Kick-off: inspection robot for the rental fleet

Our customer rents patrol robots to operators of substations and chemical plants, outside explosive zones. Its units change site every few weeks, get loaded by strangers and are bumped daily. It wants a wheeled robot with a lifting mast, which carries a visible and a thermal camera and samples gas and dust. We'll build 100 a year. It is a premium product: reliability counts for more than cost.

**Getting about**
- It passes an 850 mm gate, turns round in a 1.4 m aisle, and is at most 1.2 m long.
- With the mast down it stays under 1.7 m, wherever the cameras look.
- At most 125 kg, for the van's ramp.
- 1.4 m/s forward, 10° ramps, and 70 mm clear under the body.
- 8 hours of patrol per charge.

**Looking**
- The mast raises the cameras by at least 400 mm, to 1.65 m or more above the ground, within 20 s.
- They look all round without unwinding, and from straight down to straight up.
- They return to a gauge within 0.2° in a 10 m/s wind, and hold their aim if power fails.
- Allow 2 kg for added sensors at the cameras.

**Site and people**
- Rain and dust, all year.
- People walk beside it. At speed it must stop before it reaches anyone; when creeping, it must stop on touch.
- The customer's 48 V docks have two sprung contacts, 84 mm apart, 200 mm above the ground, standing 150 mm out from the dock.

**Service**
- The battery is changed on site with the robot on its wheels.
- A damaged camera head comes off with the mast down and no power.

We are a sheet-metal and machining shop. At this volume we can't pay for hardened steel moulds, and two fitters build each robot with hand tools.

## Design

I budget 97 kg, but size the drives for 112 kg plus the 2 kg of added sensors: 1,120 N, or 280 N a wheel. The 10° ramp asks for 1,120 x sin 10° = 194 N, only 8 N m a wheel. Turning and a shove on the raised mast are harder cases.

**Turning in 1.4 m, with the battery underneath**

Steered front wheels at 30° lock on a 620 mm wheelbase would turn at a radius of 620 / tan 30° = 1,074 mm. That fails in the aisle. Four driven wheels that skid round turn on the spot, and the farthest corners, at the ends of the sensing edges, sweep a circle of about 1,320 mm.

Skidding sets the torque. With a grip of 0.8, each tyre resists with up to 224 N at 310 mm, and drives at 316 mm from the middle: 220 N, or 35 N m at a radius of 160. A 400 W servo on a 32:1 planetary reducer gives 1.27 x 32 x 0.9 = 36.6 N m, at 94 rpm or 1.57 m/s. One motor a side with chains would need tensioning and clean chains. A gearmotor at each wheel needs neither, and two fit end to end across the 494 mm tub.

The reducers must not carry the wheels. Each axle runs in two 6205 bearings, 35 mm apart. The side force in a skid turn gives 224 x 160 = 36 N m, and the wheel's overhang adds 5. That makes 1.2 kN at the inner bearing, 1.5 at the outer, and 29 MPa in the 25 mm axle with its 13.5 mm bore. The tyres are flat-free and bonded to sand-cast A356 rims. A pattern is cheap enough for 400 rims a year.

The 17.5 kg pack belongs low, between the axles. A side drawer fails: the gap between the tyres is 620 - 320 = 300 mm, and the pack is 400 by 360. Lifting it out upward would mean taking off the body. So it hangs on a floor hatch. Four long M6 screws lower the hatch until its two skids stand on the ground, and it is drawn out rearward, 6 mm clear of the tub. A floating plug parts by itself on the way down.

The chassis is 5052 sheet of 2 to 4 mm, laser cut, bent and welded, with ribs before and behind each axle. Extruded tube does the beams.

**A mast without rattle**

A scissor lift has many pivots, and each adds play to an aim of 0.2°. A third tube would shorten the column, but it needs another set of guides, and the height limit doesn't ask for it. I use two nested 6063 extrusions, 122 and 104 mm square, with 450 mm of stroke. Bosses in their corners take the end screws, so nothing on them is welded.

Sixteen acetal pads guide them. Half lie on shims, picked to suit each pair of extrusions. The half opposite lie on disc springs of 60 N, which take up the rest of the scatter. Fully raised, the pad rows are still 215 mm apart, and the tilt axis stands 737 mm above the upper row. A 10 m/s wind on about 0.15 m² gives 12 N, so 12 x (1 + 737/215) = 53 N on the upper pair, against its 120 N of preload.

A 100 N shove at the head, 1.8 m up, gives 180 N m. The robot resists with 1,120 x 0.31 = 347 N m and stays on its wheels. But 347 / 1.8 = 193 N tips it, while the usual stability test pulls the top with a fifth of the weight. At the worst tilt that asks for 224 x 1.55 = 347 N m with the mast down, and 224 x 2.0 = 448 with it up. So the wheelbase is 2 x 347 / 1,120 = 620 mm, with nothing to spare; 552 mm would resist with only 309 N m. At the full 125 kg, or 1,226 N, turning takes 0.8 x 1,226 / 4 x 310 / 316 x 0.16 = 38 N m a wheel, above the motors' steady 36.6. Before the mast rises, on level ground only, feet must swing down at least 448 / 1,120 = 400 mm from the middle on every side, and stop if they meet a shoe; they add mass. The relay already bars creeping with the mast up. I have yet to find room for the feet beside the tyres and the side edges. Both lengths assume that the weight sits in the middle; scales under the wheels must show it. At the mast's foot the shove makes 148 N m, or 790 N on each of two crossmembers 188 mm apart: about 20 MPa at their drilled sections.

A Tr16x4 screw lifts the inner tube. The 100 W motor through a 6:1 belt gives 2π x 0.32 x 6 x 0.3 / 0.004 = 900 N; I rate it at 800. Pad friction takes 16 x 60 x 0.2 = 192 N, and the rest would lift 60 kg. Full travel takes 450 / 33 = 14 s. A lead angle of 5.2° can creep under vibration, so the motor has a brake.

**An aim that survives a knock**

Direct-drive motors would need power to hold the aim. Pan and tilt each get a stepper, a 2:1 belt and a 60-tooth worm wheel; at a lead angle of 4°, friction should hold the head without power. Output is 0.5 x 120 x 0.35 = 21 N m, rated at 10. The added 2 kg on a pod's roof, 0.16 m from the tilt axis, asks for 3.1 N m, and the pods, guessed at 5 kg and 40 mm above the axis, for 2 more. A 6 mm plate with four M5 threads is welded to each roof for them. A sensor 70 mm wide and up to 82 mm tall stays within the circle that the pods' own corners sweep.

Rental crews will grab the pods. So each worm wheel is clamped by a disc spring and slips at 2 x 0.12 x 3,100 N x 27 mm = 20 N m, which holds the thrust on the worm to 530 N. Absolute encoders sit on the output shafts, so a slip doesn't lose the aim.

No cable hangs outside the mast or the head. A coiled cable rises inside the mast, then an 18-way slip ring and a hollow spindle pass it into the head, and a hollow tilt shaft into the pods. Pins stop the tilt at 95° each way, which protects the camera leads.

**A shell that lets radio out**

The radio's antennas are inside, so a metal body would shut them in. Injection moulds are out of reach. I route the panels from ABS sheet, vacuum form the deck over one tool, and bond them into a shell that is held by 18 screws with up to 1.5 mm of play each way for heat. The tower round the mast is bent aluminium. Its sunken lid drains through the back, and a curb and a foam seal keep that water off the column.

Motors, reducers, bearings, cameras, lidar, drivers, air sensors and safety relay are bought. Gas enters by a filtered inlet and dust by an open one.

**Stopping for people**

A programmable relay reads the stop button, the sensing edges, the lidar and sonar zones and the wheel encoders. It slows the wheels at 2.5 m/s². From full speed with 0.1 s of delay that takes 1.57² / 5 + 0.16 = 0.65 m, inside a 1.5 m zone. If a zone isn't clear, the limit is 0.2 m/s. Braking then takes 8 mm of the edge's 20, which leaves 0.06 s for the relay and drivers. A turn on the spot swings the corners, 658 mm out, at 658 / 316 = 2.1 times the wheels' speed, so the relay holds it to 0.1 m/s. With 0.1 s of delay, though, these limits give 28 and 25 mm: they must drop to 0.15 and 0.08 m/s unless 0.06 s is proven. Unless the lift's lower sensor shows the mast down, the relay keeps the torque off the wheels.

The front edge's bar reaches 127 mm past its struts, so it is 6 mm thick: a 100 N push at its end gives 46 MPa.

**Building it**

Weld and coat the chassis; fit bumpers, axle units and gearmotors; bolt in the lift, built on the bench; then lay the electrics on two lids. The shell goes down over the bare column, before the column's cap, the pan unit and the head. Battery and wheels come last. Whether two fitters manage it all with hand tools is to be tried on the first robot.

**Check against the brief**

The model below doesn't have the feet, the side edges, the lower front edge, the tyres' toe guards, the lashing points, the added sensors' plug or the mast cable's plug yet. Without them it can't be released.

- Gate, length and aisle: met as modelled, without the side edges, at 743 mm, 1,087 mm and about 1,320 mm. With them, a turn leaves only 10 mm a side in the aisle: to be tested.
- Height, mast down: met. 1,462 mm looking level, about 1,550 at the worst tilt.
- Mass: the pieces add up to about 113 kg, 16 over my budget but under 125. That leaves 12 for the cables, the feet, the side edges, the toe guards, the lashing points and the added sensors. To be weighed.
- Speed and ramp: met, at 1.57 m/s and 8 N m plus rolling drag against 36. Turning draws briefly on the 70 N m peak, on a ramp and, at the full 125 kg, on the level too; how warm the motors get is to be tested. In gates and at the foot of a ramp, the front sonars may see an obstacle and hold it to 0.2 m/s.
- Clearance: met, 85 mm under the skids.
- 8 hours: to be tested. 48 V x 40 Ah allows 240 W on average. The listed electronics take about 65 W, open brakes and driver logic 45, and rolling perhaps 75. That leaves 55 W for the steppers, the safety relay and the rest. The steppers' feeds alone allow 96 W, so they must be switched off between moves.
- Lift: met in height, with the lenses at 1,841 mm. The 450 mm take 14 s; whether the feet get down in the 6 s left is to be tested.
- View: met, endless pan and 90° up and down. Straight down, though, the cameras see the robot's own roof; I must ask the customer whether it needs the ground there.
- Aim: to be tested. The worm's play is 0.08°, but tyres and mast add to it. A push above about 27 N at the raised head overcomes the pad springs.
- Holding without power: the lift's brake does it; whether the worms creep in gusts is to be tested.
- 2 kg of sensors: missed in part. The drives carry them and the pods' plates hold them, but nothing feeds them. A pod must get a sealed plug; whether the slip ring has ways to spare has to be worked out.
- Gas and dust sampling: fitted; its readings are to be tested.
- Rain and dust: to be tested. Cooling air passes through the body behind filter mats.
- Stopping at speed: to be tested.
- Stopping on touch: missed in part. The front and rear edges are 742 mm long and reach across the tyres, which would run outside a 506 mm one. But the sides have no edge, and the sonars and the lidar only partly make up for that. How side edges can be carried outside the tyres has to be worked out. The gate leaves these under 53 mm a side, and the corners would still turn within 2 x √(543² + 425²) = 1,380 mm. The front edge's underside is 226 mm up, so the rail or a tyre can meet a foot, or someone lying down, before the edge does. It must come down to the rear one's 108 mm, and I still have to lay out its bar there; a shoe's toe fits under even that and meets a tyre first, so both ends also need a sensing guard before each tyre, to be laid out and tested.
- Docks: met. The contacts are 84 mm apart and 200 mm up, 102 mm inside the rear edge, and the dock's reach 150.
- Battery change: to be tested, on level ground with the robot on its wheels. Twelve screws under the floor make it slow. The tyres' sag comes off the 6 mm under the tub, and has to be worked out.
- Head change: missed in part. Four screws through plugged holes free it with the mast down and no power, but its coiled cable must be drawn out of the gland under the mast, which is hard to reach. A plug at the cable's upper end must part it there instead; I still have to lay it out inside the inner tube.
- Loading and daily knocks: to be tested. A key at the rear opens the wheel brakes for pushing, but lashing points must be added.
- Reliability: not shown. How long the tyres, lift nut and coiled cable last has to be worked out.
- Cost: not costed.

There is no suspension beyond the tyres, so on rough ground a wheel can lift. That saves joints that wear, but it stays open: either driving and braking on three wheels is worked out and holds, or one axle must pivot.

design.py (build123d, millimetres) builds the pieces and their assembly, and ends with product, the parts list, where each made piece names the folder of its shop programs. Its other words: bodies: what moves as one, the first standing still; joins: how the copies of a body hold; joints: a tree, each at 0 in the pose drawn; stops: copies that meet at the end of a range; couples: gears, screws, belts and cables; rolls: how it runs on the floor; cables: drawn only; order: each copy with the way it comes from, and how far; show: about six seconds of the product at work; along: threaded on before the wire is fixed; yearly: how many are made in a year; spec: the ratings, loads, sizes and flows of such a product; drives: what moves each axis; tools: tool points with their payload. Part 1 of 6:

FILE: design.py
"""Wheeled inspection robot with a lifting mast and a two-pod pan-tilt head.

It drives toward -y; +x is its left side.
"""
import math
from functools import cache

from build123d import *


# ---------------------------------------------------------------- fits and threads
PRESS, LIGHT_PRESS = 0.01, 0.006  # bearing seats, k6 and M7; k5 on the smallest shafts
SLIP = 0.02  # a keyed hub on its shaft
LEAD_IN = 0.5
EDGE_BREAK = 0.3  # on cut edges that a hand meets
FLAT = 0.5  # for a set screw
SLOT_W = 5  # for the M4 screws of a motor that slides to tension its belt
FOAM_T, FOAM_GAP, TAPE_W = 3, 2, 8  # a foam seal, free and squeezed
GLAND_D = 16  # M16x1.5
PITCH = {3: 0.5, 4: 0.7, 5: 0.8, 6: 1.0, 8: 1.25}
CLEAR = {3: 3.4, 4: 4.5, 5: 5.5, 6: 6.6, 8: 9.0}
CAP_HEAD = {3: 5.5, 4: 7.0, 5: 8.5, 6: 10.0, 8: 13.0}
CLINCH = {3: (4.2, 6.3, 1.5), 4: (5.4, 7.9, 2.0), 5: (6.4, 8.7, 2.0), 6: (8.7, 11.0, 4.0)}  # shank, body, height
KEY_W, KEY_H, KEY_SEAT, KEY_HUB = 8, 7, 4, 3.3  # DIN 6885 for shafts of 25 and 30
KEY_L, LONG_KEY_L = 18, 70
DOWEL_D, DOWEL_L, DOWEL_GRIP = 4, 12, 0.03  # ISO 2338, half of it in each piece; the hole that keeps it is reamed under size

# ---------------------------------------------------------------- wheels
TYRE_R, TYRE_W, TYRE_SHOULDER = 160, 112, 36
GROOVES, GROOVE_PITCH, GROOVE_SIZE = 5, 12, 3
AXLE_Y = 310
RIM_R, BEAD_R, RIM_WALL, RIM_DRAFT = 92, 85, 3, 1.2
RIM_IN, RIM_OUT = 25, 113  # along the axle, from the tub's wall
HUB_FACE, DISC_T, DISC_FLAT_R = 86, 8, 56
SPOKES = 6
SLOT_FROM, SLOT_TO, SLOT_NARROW, SLOT_WIDE = 36, 78, 8, 13
RIM_HOLE_D, RIM_HOLE_R = 8, 51
STUD_R, PILOT_D, PILOT_END = 28, 28, 105
AXLE_D, AXLE_SEAL_D, AXLE_FLANGE_D, AXLE_FLANGE_T = 25, 35, 72, 8
WHEEL_BEARING = (25, 52, 15)  # 6205
WHEEL_SEAL = (AXLE_SEAL_D, 47, 7)
AXLE_SHOULDER_D, AXLE_HOLLOW_D, AXLE_HOLLOW_END = 32, 13.5, 90  # a 6205 asks for a shoulder of 31
INNER_BEARING_AT, OUTER_BEARING_AT = 10, 45
HOUSING_D, HOUSING_L, HOUSING_FLANGE_D, HOUSING_FLANGE_T = 62, 69, 94, 8
HOUSING_SPIGOT, HOUSING_BOLT_R, HOUSING_BOLTS = 6.5, 41, 6
SHEET_PLAY = 0.7  # under the spigot's end, since wall and doubler may be 8% thin
CIRCLIP_T, CIRCLIP_GROOVE, AXLE_END_PLAY = 2, (55, 2.15), 0.1  # DIN 472 for a bore of 52
MOTOR_PLATE_T, MOTOR_PLATE_RIM, MOTOR_PLATE_HUB_D = 15, 11, 66
DOUBLER_W, DOUBLER_UP, DOUBLER_T = 126, 70, 4
REDUCER_L, REDUCER_PILOT, REDUCER_BOLT_R, REDUCER_RATIO = 78, 40, 26, 32  # size 60 planetary
DRIVE_SHAFT_D, DRIVE_SHAFT_L, DRIVE_KEY = 14, 35, 5
AXLE_END, AXLE_KEY_END, AXLE_BORE_END, STUD_L = -6, 16, 22, 25
INPUT_SCREW_Z = 14 - REDUCER_L  # the set screw of the reducer's input hub
WHEEL_MOTOR = (60, 130, 50, 35, 5)  # frame, length, pilot, bolt radius, screw

# ---------------------------------------------------------------- chassis
TUB_X, TUB_Y, TUB_Z, TUB_T = 247, 420, 105, 3
TRAY_X, TRAY_FRONT, TRAY_REAR, TRAY_Z, TRAY_T = 285, -451, 477, 345, 2
TRAY_TOP = TRAY_Z + TRAY_T
WELL_X, WELL_Y = 240, 410  # the opening in the skirt's tray
TUB_RIB_Y, TUB_RIB_FOOT, TUB_RIB_TOP = 255, 30, 20
FLOOR_OPENING, FLOOR_HATCH, FLOOR_HATCH_T, FLOOR_GAP = (420, 388), (464, 436), 2.5, 1
FLOOR_SCREW_X, FLOOR_SCREW_Y, ODD_SCREW_X = 221, 206, 110  # one screw stands off the pattern, so the hatch fits one way only
LOWERING_L, PULL_TAB, PULL_SLOT = 95, (120, 36), (90, 20)
SKID_SIZE, SKID_L, SKID_X, SKID_MITRE = 16, 370, 150, 45
FLOOR_DRAIN_D, FLOOR_DRAIN_Y = 8, 187
EAR_X, EAR_Z, EAR_R = 292, 305, 30  # the front plate's ears lie above the tyres
ARCH_IN, ARCH_OUT, ARCH_FOOT, ARCH_T = 185, 216, 230, 2
STEP_L, STEP_W, STEP_H, STEP_WALL, STEP_Z = 200, 30, 40, 2, 188
RIB_X, RIB_W, RIB_T, RIB_Z = 139, 20, 15, (110, 266)
NOSE_TOP, NOSE_BOTTOM, NOSE_Z, NOSE_STEP, NOSE_STEP_T = 165, 128, 268, 23, 10
SONAR_X, SONAR_Z, SONAR_D = 16, 331, 16
INLET_X, INLET_Z, INLET_D = 84, 315, 20
NOSE_SCREWS = [(s * x, z) for s in (1, -1) for x, z in ((135, 330), (105, 282))]
BUMPER_X, BUMPER_Y, BUMPER_END, BUMPER_Z, BUMPER_H, BUMPER_T, BUMPER_R = 371, -502, -471, 220, 46, 6, 14
STRUT_D, STRUT_X = 16, 236
POST_W, POST_T = 30, 22
RAIL_L, RAIL_SIZE, RAIL_WALL, RAIL_Z = 500, 20, 1.5, 142
POST_Z = (RAIL_Z + RAIL_SIZE, BUMPER_Z + BUMPER_H)
BUMPER_BOLTS_Z = (205, 245)
EDGE_L, EDGE_H, EDGE_DEPTH, EDGE_RAIL_T = 742, 34, 36, 4  # it reaches across the tyres
EDGE_SCREW_IN, EDGE_ACCESS_D = 33, 10
REAR_EDGE_L, REAR_EDGE_Z, REAR_BAR_SIZE, REAR_EDGE_LEAD_X = EDGE_L, 125, 30, -135  # as low as lets the battery pass under it
REAR_STRUTS_X, REAR_SONAR_X, REAR_SONAR_Z = (60, 200), 222, 230
CONTACT_BLOCK, CONTACT_SIZE, CONTACT_X, CONTACT_Z, BLOCK_SCREW_X = (200, 50, 15), (60, 30, 5), 42, 200, 88
PANEL_HOLE, PORT_X, RESET_X, PORT_Z = 22.3, 170, -100, 290
PORTS = [(x, PORT_Z) for x in (-PORT_X, PORT_X, RESET_X, -RESET_X)]  # main switch, charge socket, reset button, brake release
CONTACT_SINK, CONTACT_SLEEVE_D, LUG_T, LUG_L = 2, 10, 1, 22
GUARD, GUARD_AT = (70, 50, 40, 5), (0, 305)  # the charge guard
BATTERY, BATTERY_FOOT = (400, 360, 80), (40, 26, 3)  # low enough to slide out under the tub; a foot lies in each corner
BATTERY_STUD_IN, ODD_STUD_IN = 13, 26  # one stud stands off the pattern, so the pack fits one way only
BATTERY_PLUG, BATTERY_PLUG_AT, PLUG_ENGAGED, PLUG_BACK, PLUG_POLE_PITCH = (64, 20), (-70, 150), 14, 14, 20
PLUG_SEAT_Z, PLUG_FLOAT, PLUG_SCREW_X, PLUG_BRACKET, LEAD_SINK = 198, 2, 42, (104, 50, 80), 5  # the bracket: wide, deep and high
BATTERY_Z = TUB_Z - FLOOR_GAP
LID_W, LID_L, LID_T, LID_FLANGE, LID_Y = 552, 330, 2, 12, (-257, 281)
LEDGE_X, LID_SCREW_Y = 266, (-395, -119, 131, 399)
GROMMET_D, BUSH_D, SMALL_BUSH_D, EDGE_LEAD = 30, 13, 8, (RIB_X + 30, BUMPER_Z + BUMPER_H / 2)
TIE_POST_X, TIE_POST_Y, TIE_POST_H = 262, (-70, 94), 45  # their screw heads lie under the skirt, between the wheels

# ---------------------------------------------------------------- body
BAND_Z, BAND_H, BAND_T, BAND_LAP, BAND_RISE = 366, 23, 3, 27, 3.7  # the band rises toward the rear, in degrees
BAND_PLAY, BAND_SHOULDER_D, BAND_HOLE = 2, 8, 11  # room for the shell to go on, and to grow and shrink with the weather
BAND_TAPE_W, BAND_TAPE_UP = 6, 1  # the foam between skirt and band lies below the screws
BAND_OUT = BAND_PLAY + BAND_T
BAND_X, BAND_FRONT, BAND_REAR = TRAY_X + BAND_OUT, TRAY_FRONT - BAND_OUT, TRAY_REAR + BAND_OUT
SIDE_SCREWS_Y = [-389 + 206 * i for i in range(5)]
END_SCREWS_X = [161.5 * (i - 1.5) for i in range(4)]
PANEL_T, BODY_FRONT, BODY_REAR = 8, -432, 510
SIDE_X = BAND_X + PANEL_T
DECK_X, DECK_EDGE_Z, SHOULDER_Z, SPINE_Z, SPINE_FOOT, SPINE_TOP = 306, 573, 586, 648, 193, 175
DECK_WALL, DECK_REAR, BOND_LINE = 3.3, 517, 0.15
DECK_DRAFT, DECK_R = 3, 4  # a formed sheet has draft and round edges
TERRACE_Z, TERRACE_FOOT, TERRACE_TOP = 603, (296, -165, 506), (270, -135, 484)  # half width, front, rear
SIDE_WINDOW = [(-390, 494), (-323, 444), (160, 476), (-26, 535), (-323, 536)]
WINDOW_T, WINDOW_SEAT = 3, 4
PANEL_HOLLOW, PANEL_HOLLOW_DEPTH = [(180, 464), (490, 484), (490, 572), (-410, 572), (-410, 548), (-20, 548), (180, 484)], 5
LOUVRES, LOUVRE_Z, LOUVRE_PITCH, LOUVRE_H, LOUVRE_T = 4, 546, 22.5, 13, 6
LOUVRE_TIP, LOUVRE_STAGGER, LOUVRE_POINT, LOUVRE_END = 44, 73, 37, 522
FAN_X, SPEAKER_X, INTAKES_X = 205, 115, (-205, -115)
FAN_SIZE, FAN_HOLES, VENT_L, VENT_W, FILTER_D, FILTER_T, GRILLE_T = 80, 71.5, 54, 7, 76, 3, 3
REAR_HOLLOWS, REAR_HOLLOW_Z = [(-280, -252), (-67, 67), (252, 280)], (466, 572)
GABLE_IN, GABLE_R, GABLE_HOLLOW = (2.5, 4), 8, (-160, 160, 583, 632)  # the rear panel's gable lies this far inside the spine's foot and top
VENT_Z = LOUVRE_Z - 2 * LOUVRE_PITCH + (LOUVRE_PITCH + LOUVRE_H) / 2
FASCIA_Y, FASCIA_Z, FASCIA_LEAN, FASCIA_FOOT_X, FASCIA_TOP_X, FASCIA_BEVEL = -468, BAND_Z + BAND_H, 6, 299, 309, 3
LAMP_IN, LAMP_OUT, LAMP_Z, LAMP_FLOOR, LAMP_R = 137, (290, 299), (413, 571), -458, 9
LAMP_X, LAMP_MID, LAMP_W, LAMP_H, LAMP_T, BEZEL_T = 217, 492, 138, 132, 4, 2
LAMP_OPENING, LAMP_BACK, LAMP_SCREWS = (112, 108), -450, (63, 60)
VISOR = [(32, 533), (95, 587), (178, 587), (164, 638)]
VISOR_SEAT = 6
FASCIA_GROOVES = [[(LAMP_IN - 8, 516), (70, 516), (32, 485), (6, 485)], [(LAMP_IN - 8, 458), (69, 458), (32, 428), (0, 428)]]
FASCIA_GROOVE_W, FASCIA_GROOVE_DEPTH = 8, 9
MARKER_X, MARKER_Y, MARKER_FOOT, MARKER_TOP, MARKER_H = 223, -428, (46, 108), (22, 52), 26
LIDAR_Y, LIDAR_D, LIDAR_FOOT_D, PEDESTAL_H, LIDAR_WINDOW_H, LIDAR_CAP_H = -324, 128, 102, 12, 42, 20
LIDAR_BOLT_R, LIDAR_CABLE_D = 36, 16
STOP_AT = (125, 416)
HATCH, HATCH_R, HATCH_T, HATCH_Y = (196, 244), 25, 2, (-294, 330)  # flush in the spine
FRAME_T, FRAME_FLANGE, FRAME_SEAT, GASKET_IN, GASKET_W = 8, 8, 19, 13.5, 5
HATCH_SCREW_IN, HATCH_SCREW_X, HATCH_SCREW_Y, ODD_HATCH_SCREW_X = 6, 50, 62, 25  # one stands off the pattern, so a hatch fits one way only

# ---------------------------------------------------------------- tower and lift
MAST_Y = 12
PLINTH, PLINTH_CORNER, PLINTH_H, PLINTH_BEVEL = (318, 334), (26, 31), 20, 15
TOWER_Z, TOWER_H, TOWER_FOOT, TOWER_TOP, TOWER_CORNER, TOWER_T = SPINE_Z + PLINTH_H, 420, (284, 308), (272, 224), (20, 24), 1.5
TOWER_BACK_W, TOWER_FOOT_T, TOWER_LID_T, WIPER_T = 196, 5, 2, 2
TOWER_WELL, DRAIN, DRAIN_X = 36, (24, 5), 60  # the lid lies this far down, and drains through the back
CURB, CURB_WALL, CURB_H = 140, 3, 12  # round the column, with 6 of room on every side
COLUMN_CAP, COLUMN_CAP_T, COLUMN_SEAL_T = 156, 5, 12  # the curb sinks a third into the seal
WIPER_LIP, WIPER_GAP, WIPER_W, WIPER_SEAT = 0.8, 3, 7, 1.7  # from the inner tube: the lip's stretch, the cap's bore, the wiper's rim; the seat's depth
WIPER_CLAMP, WIPER_CLAMP_T, CLAMP_SCREW_R = 142, 3, 65
TOWER_OPENING, TOWER_SCREWS = (212, 268), [(x, y) for x in (-118, 118) for y in (-100, 0, 100)]
STRIP_L, STRIP_W, STRIP_UP = 316, 66, 213
STROKE = 450
BEAM_W, BEAM_H, BEAM_WALL, BEAM_Y, BEAM_ACCESS_D = 30, 60, 2.5, 94, 16
LIFT_BASE_Z, LIFT_BASE_T, LIFT_BASE_X, LIFT_BASE_W = 317, 10, (-72, 132), 208
LIFT_BASE_BOLTS_X = (-60, 0, 60, 120)
COLUMN_Z = LIFT_BASE_Z + LIFT_BASE_T
OUTER_TUBE, INNER_TUBE, TUBE_WALL, OUTER_TUBE_L = 122, 104, 2.5, 745
OUTER_PORT, INNER_PORT = 54.5, 42  # screws in the tubes' corners
PAD_D, PAD_T, PAD_PEG, PAD_X, PAD_FROM_END = 24, 5.3, 14, 28, 14
SHIM_T, SPRING_SHIM_T = 1.2, 0.5  # behind the fixed and the sprung pads; picked from a graded set to suit the two extrusions
PAD_SPRING = (14.3, 23.7, 0.4, 0.9)  # bore, outside, thickness and free height; fitted 0.7 high it presses with 60 N
BUFFER_H, BUFFER_AT = 40, (42, -15)
NUT_PLATE_Z, NUT_PLATE_T = COLUMN_Z + BUFFER_H, 12
SCREW_Y, SCREW_D, SCREW_LEAD, SCREW_JOURNAL = 31, 16, 4, 10  # Tr16x4
LIFT_NUT_D, LIFT_NUT_L, LIFT_NUT_BOLT_R = 26, 26, 19
SCREW_BEARING, THRUST_D, THRUST_H, THRUST_BOLT_R = (10, 30, 9), 48, 22, 19.5  # a pair of 7200
THRUST_FLOAT, THRUST_WASHER_T = 0.8, 1.6  # the housing finds the nut's axis before its screws are tightened
COIL_Y, COIL_R, COIL_TURNS, LIFT_GLAND = -21.5, 21, 36, (0, -32)
COIL_TUBE_D, COIL_TUBE_WALL, COIL_TUBE_L, COIL_TUBE_SINK = 54, 2, 560, 3
FLANGE_T, FLANGE_SCREW_Y, FLANGE_ARM_W, FLANGE_ARM_END = 8, 87, 20, 92  # the screws stand before and behind the head
LIFT_MOTOR, LIFT_MOTOR_X, LIFT_PULLEYS = (40, 140, 30, 23, 4), 102.5, (15, 90)  # belt HTD 375-3M
LIFT_BELT_Z, LIFT_MOTOR_SLIDE = LIFT_BASE_Z - 13, 2
LIMIT_Z = (NUT_PLATE_Z + 6, NUT_PLATE_Z + STROKE - 4)

# ---------------------------------------------------------------- worm drive, the same for pan and tilt
MODULE, WHEEL_TEETH, WORM_D, FLANK_ANGLE, BACKLASH = 1.25, 60, 18, 20, 0.05  # the play comes off the worm: 0.08 degrees at the wheel
LEAD_ANGLE = math.degrees(math.asin(MODULE / WORM_D))
WORM_LEAD = math.pi * MODULE / math.cos(math.radians(LEAD_ANGLE))
WHEEL_R = WHEEL_TEETH * WORM_LEAD / math.pi / 2
WORM_Y, MESH_Z, WHEEL_FACE, WHEEL_HUB_D, WHEEL_SCREW_Z = 46.6, 30, 12, 42, 6.5
WHEEL_RIM_R, WHEEL_WEB = 32, 5
CLUTCH_SEAT_D, CLUTCH_D, CLUTCH_THREAD_Z, CLUTCH_NUT_H, PRESSURE_RING_T, TONGUE = 45, 62, 12, 8, 3, (6, 2)  # the tongue's slot: wide and deep
CLUTCH_SPRING, CLUTCH_SPRING_FREE = (45.4, CLUTCH_D, 2, 2.2), 2.9  # bore, outside, thickness and fitted height, at which it presses with 3100 N
WORM_L, WORM_JOURNAL, WORM_NECK, WORM_ENDS = 30, 8, 11, (-38, 54)
WORM_BEARING, BEARING_FLANGE = (8, 22, 7), (25, 1.5)  # F608
CARRIER_IN, CARRIER_OUT, CARRIER_EAR, CARRIER_Y, CARRIER_BASE, CARRIER_H = 24, 33, 77, (32, 61), 6, 59
CARRIER_DROP, CARRIER_BASE_Y, STEPPER_SLIDE = 11, 54, 1  # its walls are lower over the worm
CARRIER_SCREWS = [(x, y) for x in (-60, 60) for y in (37, 49)]
CARRIER_DOWELS, MESH_SLIDE = [(-71, 43), (71, 43)], 0.5  # it pivots on the first; a set screw against the second sets the mesh
STEPPER, STEPPER_L, STEPPER_PILOT, STEPPER_HOLES, STEPPER_SHAFT = 57, 56, 38.1, 47.14, 6.35  # NEMA 23
HEAD_BELT_CENTRES, HEAD_PULLEYS, HEAD_BELT_X = 47.4, (16, 32), 48.5  # belt HTD 168-3M
STEPPER_Y = WORM_Y + HEAD_BELT_CENTRES
BELT_PITCH, BELT_W, BELT_T, PULLEY_HUB = 3, 9, 1.4, 7
HUB_BORE, ENCODER_D, ENCODER_T, ENCODER_BOLT_R = 30, 80, 10, 35.5

# ---------------------------------------------------------------- pan
PAN_DECK_Z, PAN_DECK_T = 1094, 10
PAN_DECK_TOP = PAN_DECK_Z + PAN_DECK_T
PAN_DECK_POCKETS = [(-88, -54, 64, 92), (-30, 28, 64, 92), (-30, 28, -92, -64), (60, 88, 64, 92), (60, 88, -92, -64), (65, 114, -58, 58), (-114, -65, -30, 30)]
PAN_BEARING, PAN_SPACER_L, PAN_RECESS, PAN_SHOULDER = (35, 62, 14), 20, 2, 8  # 6007
PAN_HOUSING_H = PAN_SHOULDER + 2 * PAN_BEARING[2] + PAN_SPACER_L
PAN_HOUSING_Z = PAN_DECK_Z + PAN_RECESS - PAN_HOUSING_H
PAN_HOUSING_D, PAN_SPIGOT_D, SPINDLE_BORE, SPINDLE_COLLAR_D, PAN_SEAL = 82, 66, 16, 42, (45, 60, 7)
SLIP_PLATE_T, SLIP_BOLT_R, SLIP_RING_L, SLIP_ROTOR_D, SLIP_ROTOR_L, PAN_CABLES = 3, 17.5, 42, 7.8, 12, (-45, (-8, 8, -22))
ANCHOR_W, ANCHOR_BACK, ANCHOR_DROP, ANCHOR_Y = 26, -44, 88, -24  # the slip ring plate's tail
COLLAR_Z, COLLAR_STEP_Z, COLLAR_TOP_Z, COLLAR_WALL = 1092, 1138, 1168, 3
COLLAR_LOW, COLLAR_HIGH, COLLAR_CORNER = (265, 220), (259, 208), (18, 22)
COLLAR_SCREWS, COLLAR_SINK, COLLAR_ACCESS_D = [(x, y) for x in (-100, 100) for y in (-68, 68)], 7, 10
COLLAR_EDGE_W, COLLAR_EDGE_H, COLLAR_EDGE_LEAD = 12, 24, (-62, -80)  # it leads the collar's rim by 22
STEP_DRIVER, PAN_DRIVER_AT, TILT_DRIVER_AT = (60, 44, 22, 3), (-95, 0), (66, 0)

# ---------------------------------------------------------------- head and pods
HEAD_Z, HEAD_W, HEAD_L, HEAD_BASE_T, HEAD_BEVEL, HEAD_CORNER = 1173, 246, 166, 12, 10, 5.5
HEAD_FLOOR = HEAD_Z + HEAD_BASE_T
HEAD_POCKETS = [(-100, -32, -42, 42), (32, 100, -28, 28), (-28, 100, 46, 70), (-100, 100, -69, -54)]  # the last takes the hood's lip
HEAD_POCKET_DEPTH, HEAD_POCKET_R, WEEP_D = 8, 7, 2
HOOD_LIP, HOOD_LIP_L, HOOD_LIP_BED = (15, 10, 2), 184, 0.5  # an angle, on a bed of sealant
CROWN_Z, TILT_Z = 1320, 1345
CHEEK_T, CHEEK_LEDGE, HOOD_T = 16, 9, 1.5
CHEEK_X = HEAD_W / 2 - CHEEK_T
CHEEK_SCREWS_Y, CHEEK_SCREW_IN, HOOD_SCREWS_Z = (-52, 0, 52), 5, (1205, 1295)
CHEEK_DOWELS_Y = (-26, 26)
CHEEK_POCKET = [(44, -27), (74, -27), (72, -5), (58, 22), (34, 40), (34, 27), (44, 5)]
TILT_BEARING, TILT_SEAL, TILT_BORE, TILT_SLOT = (25, 42, 9), (25, 35, 5), 12, (50, 10)  # 6905
TILT_WAIST_D, TILT_WAIST, ARM_SEAT, DOG_D, DOG_L, DOG_SCREW_L = 23, (-92, 66), 23, 4, 3, 16
STOP_ANGLE, STOP_R, STOP_PIN, STOP_GROOVE = 95, 27, (6, 16, 5), (6.5, 5)  # the pin: across, long, and how far it stands out
HEAD_BOARD, HEAD_BOARD_AT, BOARD_LIFT, BOARD_T, BOARD_EDGE = (64, 110), (-66, 0), 6, 1.6, 5
POD_X, POD_Z, POD_SIZE, POD_CORNER, POD_WALL = 146, 1385, 141, 24, 2.5
POD_SEAM, POD_REAR, POD_REAR_SLOPE, POD_BACK_T = -116, 157, 10, 2  # from the tilt axis
CAP_FRONT, CAP_SLOPE, CAP_TAPER, CAP_SPIGOT = -148, 7, 4, 16
CAP_SCREWS_X, CAP_TAIL = (35, 90), 10
LENS_Z, LENS_WELL_D, LENS_FLOOR, LENS_D, LENS_GLASS = 1391, 86, -132, 72, (58, 3)
ARM_T, ARM_Z, ARM_FOOT, ARM_TOP = 22, (1310, 1388), 144, 84
ARM_SCREWS = [(y, z) for y in (-38, 38) for z in (-19, -1)]
ARM_POCKETS = [[(12, 20), (24, 9), (53, 9), (40, 39), (12, 39)], [(47, -27), (69, -27), (56, 4), (47, 4)], [(8, -27), (30, -27), (30, -9), (19, -9), (8, -17)]]
POD_OPENING, POD_LID, POD_LID_T, POD_LID_SCREW, POD_SPACER_D = 88, 114, 1.5, 51, 6
CAMERA, CAMERA_BRACKET, CAMERA_SCREWS = (64, 120), (100, 40, 6, 110), (20, 40)
SENSOR_PLATE, SENSOR_PLATE_X, SENSOR_BOLT = (70, 70, 6), 58, 25

# ---------------------------------------------------------------- electrics on the lids, all
UNIT_FLANGE, UNIT_FOOT, SOCKET_OUT = 14, 3, 6
UNITS = {  # length, width, height, sockets
    "24 V": (60, 74, 32, 2), "12 V": (60, 74, 32, 2), "air": (110, 80, 70, 4), "hub": (90, 60, 28, 6),
    "front driver": (150, 100, 45, 8), "rear driver": (150, 100, 45, 8), "lift driver": (90, 70, 34, 7),
    "relay": (70, 46, 110, 24), "imu": (40, 40, 20, 1), "computer": (150, 120, 60, 5), "radio": (44, 60, 24, 2),
    "terminals": (176, 44, 40, 16), "contactor": (44, 60, 58, 4), "fuse": (40, 26, 26, 2), "junction": (84, 40, 84, 10)}
ROWS = {  # the y of their socket faces, and the x of each; the cables run in a lane before each row
    -350: {"24 V": -190, "air": -50, "12 V": 72, "hub": 180},
    -205: {"front driver": -147, "relay": -8, "imu": 76},
    160: {"radio": -204, "terminals": -64, "contactor": 77, "lift driver": 176},
    285: {"rear driver": -147, "fuse": 0, "computer": 147},
    360: {"junction": 0}}
LANE = 32
UNIT_AT = {name: (x, y + UNITS[name][1] / 2) for y, row in ROWS.items() for name, x in row.items()}
BASE_BOARD, BASE_BOARD_AT = (120, 90), (172, -160)
BASE_PLUGS = {name: (20 * (i % 5 - 2), 36 * (1 if i > 4 else -1)) for i, name in enumerate(
    ["supply", "left lamp", "right lamp", "light bar", "fan", "bus", "air", "left sonar", "right sonar", "relay"])}
HEAD_PLUGS = {"feed": (22, -24), "driver": (22, 28), "left camera": (-22, -28), "right camera": (-22, 28)}
LAMP_PLUG = (0, -46)
LID_TOP = TRAY_TOP + LID_T


# ================================================================ sketches and features
def tan(degrees):
    return math.tan(math.radians(degrees))


def ring(radius, count, start=0):
    """Points evenly spaced on a circle."""
    turns = [math.radians(start + 360 * i / count) for i in range(count)]
    return [(radius * math.cos(a), radius * math.sin(a)) for a in turns]


def corners(x, y, about=(0, 0)):
    return [(about[0] + i * x, about[1] + j * y) for i in (-1, 1) for j in (-1, 1)]


def both_sides(half):
    """Completes an outline whose right half is given from the bottom up."""
    return [*half, *[(-p[0], *p[1:]) for p in reversed(half) if p[0]]]


def outline(points):
    """A sketch through (x, y) or (x, y, corner radius)."""
    with BuildSketch() as sketch:
        Polygon(*[p[:2] for p in points], align=None)
        for x, y, radius in (p for p in points if len(p) > 2):
            fillet(sketch.vertices().sort_by_distance((x, y, 0))[0], radius)
    return sketch.sketch


def rectangle(x0, x1, y0, y1, radius=None):
    return outline([(x, y, radius) if radius else (x, y) for x, y in ((x0, y0), (x1, y0), (x1, y1), (x0, y1))])


def centred(width, height, radius=None):
    return rectangle(-width / 2, width / 2, -height / 2, height / 2, radius)


def octagon(size, corner):
    (x, y), (a, b) = (size[0] / 2, size[1] / 2), corner
    return outline(both_sides([(x - a, -y), (x, b - y), (x, y - b), (x - a, y)]))


def slot(length, width, turn=0):
    with BuildSketch() as sketch:
        SlotOverall(length, width, rotation=turn)
    return sketch.sketch


def inset(shape, amount):
    with BuildSketch() as sketch:
        add(shape)
        offset(amount=-amount, kind=Kind.INTERSECTION)
    return sketch.sketch


def beside(points, distance):
    """The polyline moved to its left."""
    path = [Vector(*p) for p in points]
    lefts = [Vector(0, 0, 1).cross(b - a).normalized() for a, b in zip(path, path[1:])]
    moved = [p + (m + n) * (distance / (1 + m.dot(n))) for p, m, n in zip(path, [lefts[0], *lefts], [*lefts, lefts[-1]])]
    return [(p.X, p.Y) for p in moved]


def bent(points, thickness, radius):
    """The section of a bent sheet that lies to the left of the polyline."""
    near, far = list(points), beside(points, thickness)
    for i in range(1, len(points) - 1):
        a, b, c = (Vector(*p) for p in points[i - 1:i + 2])
        left = (b - a).cross(c - b).Z > 0
        near[i], far[i] = (*near[i], radius + thickness * left), (*far[i], radius + thickness * (not left))
    return outline(near + far[::-1])


def top(z):
    return Plane.XY.offset(z)


def under(z):
    """Looks down, with the same x; y is reversed."""
    return Plane((0, 0, z), x_dir=(1, 0, 0), z_dir=(0, 0, -1))


def side(x):
    """Sketched in y and z; looks toward +x."""
    return Plane.YZ.offset(x)


def front(y):
    """Sketched in x and z; looks toward -y."""
    return Plane.XZ.offset(-y)


def rear(y):
    """Sketched in -x and z; looks toward +y."""
    return Plane((0, y, 0), x_dir=(-1, 0, 0), z_dir=(0, 1, 0))


def spin(profile, mode=Mode.ADD):
    """Revolves (radius, z) points about z."""
    revolve(Plane.XZ * outline(profile), Axis.Z, mode=mode)


def rod(d, z0, z1, bore=0, mode=Mode.ADD):
    spin([(bore / 2, z0), (d / 2, z0), (d / 2, z1), (bore / 2, z1)], mode)


def cut(sketch, depth):
    """Sinks a placed sketch into the face that it lies on."""
    extrude(sketch, -depth, mode=Mode.SUBTRACT)


def drill(plane, spots, d, depth, mode=Mode.SUBTRACT):
    with Locations(*[plane.location * Pos(*spot) for spot in spots]):
        Cylinder(d / 2, depth, align=(Align.CENTER, Align.CENTER, Align.MAX), mode=mode)


def boss(plane, spots, d, height):
    drill(plane.offset(height), spots, d, height, Mode.ADD)


def tap(plane, spots, size, depth):
    """Blind threads, drilled three pitches deeper."""
    drill(plane, spots, size, depth)
    drill(plane, spots, size - PITCH[size], depth + 3 * PITCH[size])


def counterbore(plane, spots, size, depth, through):
    drill(plane, spots, CLEAR[size], through)
    drill(plane, spots, CAP_HEAD[size] + 1.5, depth)


def countersink(plane, spots, size, through):
    drill(plane, spots, CLEAR[size], through)
    with Locations(*[plane.location * Pos(*spot) for spot in spots]):
        Cone(0, 1.12 * size, 1.12 * size, align=(Align.CENTER, Align.CENTER, Align.MAX), mode=Mode.SUBTRACT)


def slots(plane, spots, width, slide, depth):
    """For a screw or pilot that slides that far each way along x."""
    for spot in spots:
        cut(plane * Pos(*spot) * slot(width + 2 * slide, width), depth)


def keyway(bore, z0, z1, turn, width=KEY_W, depth=KEY_HUB):
    extrude(top(z0) * Rot(Z=turn) * rectangle(0, bore / 2 + depth, -width / 2, width / 2), z1 - z0, mode=Mode.SUBTRACT)


def key_seat(shaft, z, length):
    """On the +x side of a shaft along z."""
    cut(side(shaft / 2) * Pos(0, z) * slot(length, KEY_W, 90), KEY_SEAT)


def flat(shaft, z0, z1, turn=0):
    """The flat for a set screw, on the +x side unless it is turned."""
    cut(Rot(Z=turn) * side(shaft / 2).location * rectangle(-shaft, shaft, z0, z1), FLAT)


def mirrored(shape):
    with BuildPart() as part:
        add(shape)
        mirror(about=Plane.YZ, mode=Mode.REPLACE)
    return part.part


def band_low(y):
    """The height of the screw band's lower edge."""
    return BAND_Z + (y - BAND_FRONT) * tan(BAND_RISE)


SIDE_SCREWS = [(y, band_low(y) + BAND_H / 2) for y in SIDE_SCREWS_Y]
END_BAND_Z = (BAND_Z, band_low(BAND_REAR))
TUB_RIBS_Y = (TUB_RIB_Y, 2 * AXLE_Y - TUB_RIB_Y - TUB_T)
TIE_POSTS = [(x, y) for x in (-TIE_POST_X, TIE_POST_X) for y in TIE_POST_Y]
REAR_SONARS = [(x, REAR_SONAR_Z) for x in (-REAR_SONAR_X, REAR_SONAR_X)]
REAR_STRUTS = [(hand * x, REAR_EDGE_Z) for hand in (-1, 1) for x in REAR_STRUTS_X]
MOTOR_PLATE_SCREWS = ring(HOUSING_BOLT_R, 3, 30)[:2]  # they hold and clock the gearmotor until the axle housing is on
LID_SCREWS = [(x, y) for y in LID_SCREW_Y for x in (-LEDGE_X, LEDGE_X)]
BATTERY_BOLTS = [*corners(BATTERY[0] / 2 - BATTERY_STUD_IN, BATTERY[1] / 2 - BATTERY_STUD_IN)[:3], (BATTERY[0] / 2 - ODD_STUD_IN, BATTERY[1] / 2 - BATTERY_STUD_IN)]
PLUG_SCREWS, PLUG_POLES = [(-PLUG_SCREW_X, 0), (PLUG_SCREW_X, 0)], [(i * PLUG_POLE_PITCH, 0) for i in (1, -1, 0)]  # plus, minus, charging
FLOOR_DRAINS = [(0, -FLOOR_DRAIN_Y), (0, FLOOR_DRAIN_Y)]
BUMPER_BOLTS = [(x, z) for x in (-RIB_X, RIB_X) for z in BUMPER_BOLTS_Z]
STRUTS = [(x, BUMPER_Z + BUMPER_H / 2) for x in (-STRUT_X, STRUT_X)]
FLOOR_SCREWS = corners(FLOOR_SCREW_X, FLOOR_SCREW_Y) + corners(FLOOR_SCREW_X / 3, FLOOR_SCREW_Y)[:3] + [(ODD_SCREW_X, FLOOR_SCREW_Y)]
LOWERING_SCREWS = corners(FLOOR_SCREW_X, FLOOR_SCREW_Y / 3)  # a spanner reaches them between the wheels


def edge_screws(length):
    """Along the rail of a sensing edge."""
    return [hand * (length / 2 - EDGE_SCREW_IN) for hand in (-1, 0, 1)]


# ================================================================ chassis, a weldment of 5052 sheet
def make_tub():
    height, axle = TRAY_Z - TUB_Z, TYRE_R - TUB_Z
    with BuildPart() as part:
        extrude(Plane.XZ * bent([(-TUB_X, height), (-TUB_X, 0), (TUB_X, 0), (TUB_X, height)], TUB_T, 5), TUB_Y, both=True)
        for y in (-AXLE_Y, AXLE_Y):
            wall = side(TUB_X).shift_origin((TUB_X, y, axle))
            drill(wall, [(0, 0)], HOUSING_D + 0.4, 2 * TUB_X)
            drill(wall, ring(HOUSING_BOLT_R, HOUSING_BOLTS), CLEAR[6], 2 * TUB_X)
            drill(wall, MOTOR_PLATE_SCREWS, CLEAR[4], 2 * TUB_X)
        cut(top(TUB_T) * centred(*FLOOR_OPENING, 10), TUB_T)
        drill(top(TUB_T), FLOOR_SCREWS, CLINCH[5][0], TUB_T)
        drill(top(TUB_T), LOWERING_SCREWS, CLINCH[6][0], TUB_T)
        drill(top(TUB_T), [OUTLET_AT], INLET_D + 0.4, TUB_T)
    return part.part


def make_tub_rib():  # stiffens the wall before and behind each axle
    wall, floor = TUB_X - TUB_T, TUB_Z + TUB_T
    with BuildPart() as part:
        extrude(outline([(wall - TUB_RIB_FOOT, floor), (wall - 6, floor), (wall, floor + 6), (wall, TRAY_Z), (wall - TUB_RIB_TOP, TRAY_Z)]), TUB_T)
        drill(top(TUB_T), STRUTS[1:], 8, TUB_T)  # a driver reaches the strut's screw through it
    return part.part


def make_doubler():  # about its axle; it carries the housing's flange across to both ribs
    foot = -HOUSING_FLANGE_D / 2
    with BuildPart() as part:
        extrude(outline(both_sides([(DOUBLER_W / 2, foot, 6), (DOUBLER_W / 2, DOUBLER_UP, 30)])), DOUBLER_T)
        drill(top(DOUBLER_T), [(0, 0)], HOUSING_D + 0.4, DOUBLER_T)
        drill(top(DOUBLER_T), ring(HOUSING_BOLT_R, HOUSING_BOLTS), CLEAR[6], DOUBLER_T)
        countersink(top(DOUBLER_T), MOTOR_PLATE_SCREWS, 4, DOUBLER_T)
    return part.part


def make_front_plate():
    with BuildPart() as part:
        extrude(outline(both_sides([(TUB_X, TUB_Z, 9), (TUB_X, EAR_Z, 4), (EAR_X, EAR_Z, 3), (EAR_X, TRAY_Z, EAR_R)])), TUB_T)
        cut(top(TUB_T) * rectangle(-INLET_X - 16, INLET_X + 16, INLET_Z - 16, SONAR_Z + 7, 6), TUB_T)  # behind the nose
        drill(top(TUB_T), NOSE_SCREWS, CLEAR[4], TUB_T)
        drill(top(TUB_T), BUMPER_BOLTS, CLEAR[8], TUB_T)
        drill(top(TUB_T), STRUTS, CLEAR[6], TUB_T)
        drill(top(TUB_T), [EDGE_LEAD], SMALL_BUSH_D, TUB_T)  # the sensing edge's lead
    return part.part


def make_rear_plate():
    with BuildPart() as part:
        extrude(outline(both_sides([(TUB_X, TUB_Z, 9), (TUB_X, TRAY_Z)])), TUB_T)
        cut(top(TUB_T) * Pos(0, CONTACT_Z) * centred(2 * CONTACT_X + CONTACT_SIZE[0], CONTACT_SIZE[1], 6), TUB_T)
        drill(top(TUB_T), [(-BLOCK_SCREW_X, CONTACT_Z), (BLOCK_SCREW_X, CONTACT_Z)], CLINCH[5][0], TUB_T)
        drill(top(TUB_T), PORTS, PANEL_HOLE, TUB_T)
        drill(top(TUB_T), REAR_SONARS, SONAR_D + 0.2, TUB_T)
        drill(top(TUB_T), REAR_STRUTS, CLEAR[6], TUB_T)
        drill(top(TUB_T), [(REAR_EDGE_LEAD_X, REAR_EDGE_Z)], SMALL_BUSH_D, TUB_T)
        drill(top(TUB_T), feet(GUARD, GUARD_AT), 4, TUB_T)  # clinch studs M4
    return part.part


def make_skirt():
    """A tray whose walls rise toward the rear; z = 0 is its underside. The shell rests on its two end walls."""
    bend = 2 * TRAY_T + 1  # the outer radius
    rim = lambda y: band_low(y) + BAND_H - 3 - TRAY_Z
    y0, y1 = TRAY_FRONT + bend, TRAY_REAR - bend
    with BuildPart() as part:
        extrude(front(y1) * bent([(-TRAY_X, 20), (-TRAY_X, 0), (TRAY_X, 0), (TRAY_X, 20)], TRAY_T, bend - TRAY_T), y1 - y0)
        wall = outline([(TRAY_FRONT, bend + 2), (y0, bend + 2), (y1, bend + 2), (TRAY_REAR, bend + 2), (TRAY_REAR, rim(TRAY_REAR)), (TRAY_FRONT, rim(TRAY_FRONT))])
        for x in (-TRAY_X, TRAY_X - TRAY_T):
            extrude(side(x) * wall, TRAY_T)
        seats = [z + BAND_H - TRAY_Z for z in END_BAND_Z]
        ends = [(TRAY_FRONT, seats[0]), (TRAY_FRONT, 0), (TRAY_REAR, 0), (TRAY_REAR, seats[1])]
        extrude(side(0) * bent(ends, TRAY_T, bend - TRAY_T), TRAY_X - bend, both=True)
        for y, z in zip((TRAY_FRONT + TRAY_T, TRAY_REAR), seats):
            extrude(front(y) * rectangle(TRAY_T + 0.4 - TRAY_X, TRAY_X - TRAY_T - 0.4, bend + 2, z), TRAY_T)
        cut(top(TRAY_T) * centred(2 * WELL_X, 2 * WELL_Y, 10), TRAY_T)
        drill(top(TRAY_T), TIE_POSTS, CLEAR[5], TRAY_T)
        drill(top(TRAY_T), LID_SCREWS, CLINCH[5][0], TRAY_T)
        drill(side(TRAY_X), [(y, z - TRAY_Z) for y, z in SIDE_SCREWS], CLINCH[5][0], 2 * TRAY_X)
        for y, z in zip((TRAY_FRONT, TRAY_REAR - TRAY_T), END_BAND_Z):
            drill(front(y), [(x, z + BAND_H / 2 - TRAY_Z) for x in END_SCREWS_X], CLINCH[5][0], TRAY_T)
    return part.part


def make_arch():
    """The lip of a wheel arch, about its axle; +x is toward the middle of the robot."""
    with BuildPart() as part:
        rod(2 * ARCH_OUT, 0, ARCH_T, 2 * ARCH_IN)
        extrude(rectangle(AXLE_Y - TUB_Y, ARCH_OUT, ARCH_FOOT - TYRE_R, BAND_Z - TYRE_R - 2), ARCH_T, mode=Mode.INTERSECT)
    return part.part


MUDGUARD_FROM, MUDGUARD_TO = (math.degrees(math.asin((z - TYRE_R) / ARCH_OUT)) for z in (ARCH_FOOT + 1, TRAY_Z))


def make_mudguard():
    with BuildPart() as part:
        revolve(Plane.XZ * rectangle(ARCH_OUT - ARCH_T, ARCH_OUT, 0, TRAY_X - TUB_X), Axis.Z, MUDGUARD_TO - MUDGUARD_FROM)
    return part.part


def box_tube(width, height, wall, length):
    with BuildPart() as part:
        extrude(side(0) * centred(width, height, 1.5 * wall), length / 2, both=True)
        extrude(side(0) * centred(width - 2 * wall, height - 2 * wall, wall / 2), length / 2, both=True, mode=Mode.SUBTRACT)
    return part.part


def make_side_rail():
    return box_tube(STEP_W, STEP_H, STEP_WALL, STEP_L)


def make_front_rib():
    with BuildPart() as part:
        extrude(rectangle(-RIB_W / 2, RIB_W / 2, *RIB_Z), RIB_T)
        drill(top(RIB_T), [(0, z) for z in BUMPER_BOLTS_Z], CLEAR[8], RIB_T)
    return part.part


NOSE_T = -TRAY_FRONT - TUB_Y - TUB_T


def make_nose():
    face = lambda more: outline(both_sides([(NOSE_BOTTOM + more, NOSE_Z, 4), (NOSE_TOP + more, TRAY_Z)]))
    with BuildPart() as part:
        extrude(face(0), NOSE_T)
        extrude(face(NOSE_STEP), NOSE_STEP_T)
        extrude(inset(face(0), 3), NOSE_T - 4, mode=Mode.SUBTRACT)
        boss(top(0), NOSE_SCREWS, 12, NOSE_T - 2)
        drill(top(8), NOSE_SCREWS, 5, 8)  # heat-set inserts M4
        drill(top(NOSE_T), [(-SONAR_X, SONAR_Z), (SONAR_X, SONAR_Z)], SONAR_D + 0.2, 5)
        drill(top(NOSE_T), [(-INLET_X, INLET_Z), (INLET_X, INLET_Z)], INLET_D + 0.4, 5)
    return part.part


def make_bumper_bar():
    path = [(BUMPER_X - BUMPER_T, BUMPER_END - BUMPER_Y), (BUMPER_X - BUMPER_T, 0), (BUMPER_T - BUMPER_X, 0), (BUMPER_T - BUMPER_X, BUMPER_END - BUMPER_Y)]
    with BuildPart() as part:
        extrude(bent(path, BUMPER_T, BUMPER_R), BUMPER_H / 2, both=True)
        drill(front(-BUMPER_T), [(x, 0) for x in edge_screws(EDGE_L)], CLEAR[4], BUMPER_T)
        drill(front(-BUMPER_T), [(EDGE_LEAD[0], 0)], 8, BUMPER_T)
    return part.part


def make_bumper_post():
    with BuildPart() as part:
        extrude(rectangle(-POST_W / 2, POST_W / 2, *POST_Z), -POST_T)
        tap(top(0), [(0, z) for z in BUMPER_BOLTS_Z], 8, 12)
    return part.part


STRUT_L, REAR_STRUT_L = -BUMPER_Y - TUB_Y - TUB_T, TRAY_REAR - TUB_Y - TUB_T


def strut(length):
    with BuildPart() as part:
        rod(STRUT_D, 0, length)
        tap(top(length), [(0, 0)], 6, 15)
    return part.part


def make_bumper_strut():  # takes a knock on the bar's end
    return strut(STRUT_L)


def make_rear_strut():
    return strut(REAR_STRUT_L)


def make_bumper_rail():
    return box_tube(RAIL_SIZE, RAIL_SIZE, RAIL_WALL, RAIL_L)


def make_rear_bar():  # sets the rear sensing edge out beyond the louvres
    face, screws = front(-REAR_BAR_SIZE / 2), [(x, 0) for x in edge_screws(REAR_EDGE_L)]
    with BuildPart() as part:
        add(box_tube(REAR_BAR_SIZE, REAR_BAR_SIZE, RAIL_WALL, REAR_EDGE_L))
        drill(face, screws, CLEAR[4], REAR_BAR_SIZE)
        drill(face, screws, EDGE_ACCESS_D, RAIL_WALL)
        drill(face, [(REAR_EDGE_LEAD_X, 0)], SMALL_BUSH_D, REAR_BAR_SIZE)
    return part.part


def make_spacer(bore, d, length):
    c = min(LEAD_IN, (d - bore) / 10)
    with BuildPart() as part:
        spin([(bore / 2, c), (bore / 2 + c, 0), (d / 2 - c, 0), (d / 2, c), (d / 2, length - c), (d / 2 - c, length), (bore / 2 + c, length), (bore / 2, length - c)])
    return part.part

def make_bumper_spacer():
    return make_spacer(CLEAR[8], 16, -BUMPER_Y - POST_T - TUB_Y - TUB_T - RIB_T)


def make_contact_block():
    length, height, thickness = CONTACT_BLOCK
    with BuildPart() as part:
        extrude(centred(length, height, 6), thickness)
        for x in (-CONTACT_X, CONTACT_X):
            cut(top(thickness) * Pos(x, 0) * centred(CONTACT_SIZE[0] + 0.4, CONTACT_SIZE[1] + 0.4, 5.2), CONTACT_SINK)
        drill(top(thickness), [(-CONTACT_X, 0), (CONTACT_X, 0)], CONTACT_SLEEVE_D + 0.2, thickness)
        counterbore(top(thickness), [(-BLOCK_SCREW_X, 0), (BLOCK_SCREW_X, 0)], 5, 6, thickness)
    return part.part


def make_charge_contact():
    with BuildPart() as part:
        extrude(centred(*CONTACT_SIZE[:2], 5), CONTACT_SIZE[2])
        countersink(top(CONTACT_SIZE[2]), [(0, 0)], 5, CONTACT_SIZE[2])
    return part.part


def make_floor_hatch():
    """Four long screws let it down with the battery, whose plug parts in the first 14. After 85.5 it stands on its skids, with four threads still
    in each nut. The screws are then run out unloaded, and it is drawn out rearward by its tab, 6 clear of the tub."""
    x, y, tab = FLOOR_HATCH[0] / 2, FLOOR_HATCH[1] / 2, PULL_TAB[0] / 2
    with BuildPart() as part:
        extrude(outline(both_sides([(x, -y, 12), (x, y, 12), (tab, y, 8), (tab, y + PULL_TAB[1], 12)])), FLOOR_HATCH_T)
        cut(top(FLOOR_HATCH_T) * Pos(0, y + PULL_SLOT[1] / 2 + 4) * slot(*PULL_SLOT), FLOOR_HATCH_T)
        for spots, d in ((FLOOR_SCREWS, CLEAR[5]), (LOWERING_SCREWS, CLEAR[6]), (FLOOR_DRAINS, FLOOR_DRAIN_D)):
            drill(top(FLOOR_HATCH_T), spots, d, FLOOR_HATCH_T)
        drill(top(FLOOR_HATCH_T), BATTERY_BOLTS, 6, FLOOR_HATCH_T)  # clinch studs M6
    return part.part


def make_hatch_skid():  # its ends are mitred, so that it rides over a kerb
    half, lean = SKID_SIZE / 2, SKID_SIZE / 2 * tan(SKID_MITRE)
    with BuildPart() as part:
        add(box_tube(SKID_SIZE, SKID_SIZE, RAIL_WALL, SKID_L + 2 * lean))
        extrude(Plane.XZ * outline(both_sides([(SKID_L / 2 - lean, -half), (SKID_L / 2 + lean, half)])), SKID_SIZE, both=True, mode=Mode.INTERSECT)
    return part.part


FLOOR_GASKET_T = FLOOR_GAP * FOAM_T / FOAM_GAP


def make_floor_gasket():  # a washer in each hole limits the squeeze to a third
    with BuildPart() as part:
        extrude(centred(*FLOOR_HATCH, 12), FLOOR_GASKET_T)
        cut(top(FLOOR_GASKET_T) * centred(*FLOOR_OPENING, 10), FLOOR_GASKET_T)
        drill(top(FLOOR_GASKET_T), FLOOR_SCREWS, 10, FLOOR_GASKET_T)
        drill(top(FLOOR_GASKET_T), LOWERING_SCREWS, 12, FLOOR_GASKET_T)
    return part.part


def make_plug_bracket():  # about the plug's seat; it hangs from the rear crossmember
    (width, depth, height), back = PLUG_BRACKET, MAST_Y + BEAM_Y + BEAM_W / 2 - BATTERY_PLUG_AT[1]
    with BuildPart() as part:
        extrude(side(0) * bent([(back, height), (back, -LID_T), (back + depth, -LID_T)], LID_T, LID_T), width / 2, both=True)
        cut(centred(*[size + 2 * PLUG_FLOAT for size in BATTERY_PLUG], 4), LID_T)
        drill(top(0), PLUG_SCREWS, CLINCH[4][0], LID_T)
    return part.part


def feet(size, about=(0, 0)):
    """Where the flanges of a bought box are screwed down: four screws for a large one, two for a small one."""
    x = (size[0] + UNIT_FLANGE) / 2
    return corners(x, size[1] / 2 - 10, about) if size[1] >= 80 else [(about[0] + s * x, about[1]) for s in (-1, 1)]


def board_holes(size, about=(0, 0)):
    return corners(size[0] / 2 - BOARD_EDGE, size[1] / 2 - BOARD_EDGE, about)


def socket_spot(size, number):
    """The x and z of a bought box's socket, counted from 0; a tall box has two or three tiers."""
    length, _, height, _ = size
    tier, place = divmod(number, sockets_in_row(size))
    return (place - (sockets_in_row(size) - 1) / 2) * length / sockets_in_row(size), min(30, height - 9) + 30 * tier


def sockets_in_row(size):
    return size[3] // (1 + (size[2] > 80) + (size[2] > 100))


def lane_before(name):
    return UNIT_AT[name][0], UNIT_AT[name][1] - UNITS[name][1] / 2 - SOCKET_OUT - LANE


UNIT_SCREWS = [spot for name, place in UNIT_AT.items() for spot in feet(UNITS[name], place)]
GROMMETS = [(x + aside, y) for name, aside in (("air", -34), ("air", 30), ("front driver", 0), ("rear driver", 0), ("fuse", 0), ("fuse", -50), ("fuse", 50))
            for x, y in [lane_before(name)]]
OUTLET_AT = (GROMMETS[0][0] + 7, GROMMETS[0][1])  # where the sampled air leaves by the floor


def lid(middle):  # its inner edge is folded down
    mine = lambda spots: [(x, y - middle) for x, y in spots if abs(y - middle) < LID_L / 2]
    inward, width = math.copysign(1, -middle), WELL_X - 6
    fold = [(inward * LID_L / 2, 0), (inward * (LID_L / 2 + 4), 0), (inward * (LID_L / 2 + 4), -LID_FLANGE)]
    with BuildPart() as part:
        extrude(centred(LID_W, LID_L, 8), LID_T)
        extrude(side(0) * bent(fold[::int(inward)], LID_T, LID_T), width, both=True)
        for spots, d in ((LID_SCREWS, CLEAR[5]), (GROMMETS, GROMMET_D), (UNIT_SCREWS, CLINCH[4][0]), (board_holes(BASE_BOARD, BASE_BOARD_AT), CLINCH[3][0])):
            if mine(spots):
                drill(top(LID_T), mine(spots), d, LID_T)
    return part.part


def make_front_lid():
    return lid(LID_Y[0])


def make_rear_lid():
    return lid(LID_Y[1])


# ================================================================ wheel unit: z runs out along the axle from the tub's wall
BEARING_END = OUTER_BEARING_AT + WHEEL_BEARING[2]
REDUCER_FACE = -TUB_T - MOTOR_PLATE_T
HOUSING_FACE = DOUBLER_T + HOUSING_FLANGE_T
AXLE_RELIEF = (INNER_BEARING_AT - 0.5, INNER_BEARING_AT + 2.5)
CIRCLIP_AT = INNER_BEARING_AT - AXLE_END_PLAY - CIRCLIP_T
RECESS_FLOOR = -HOUSING_SPIGOT - SHEET_PLAY
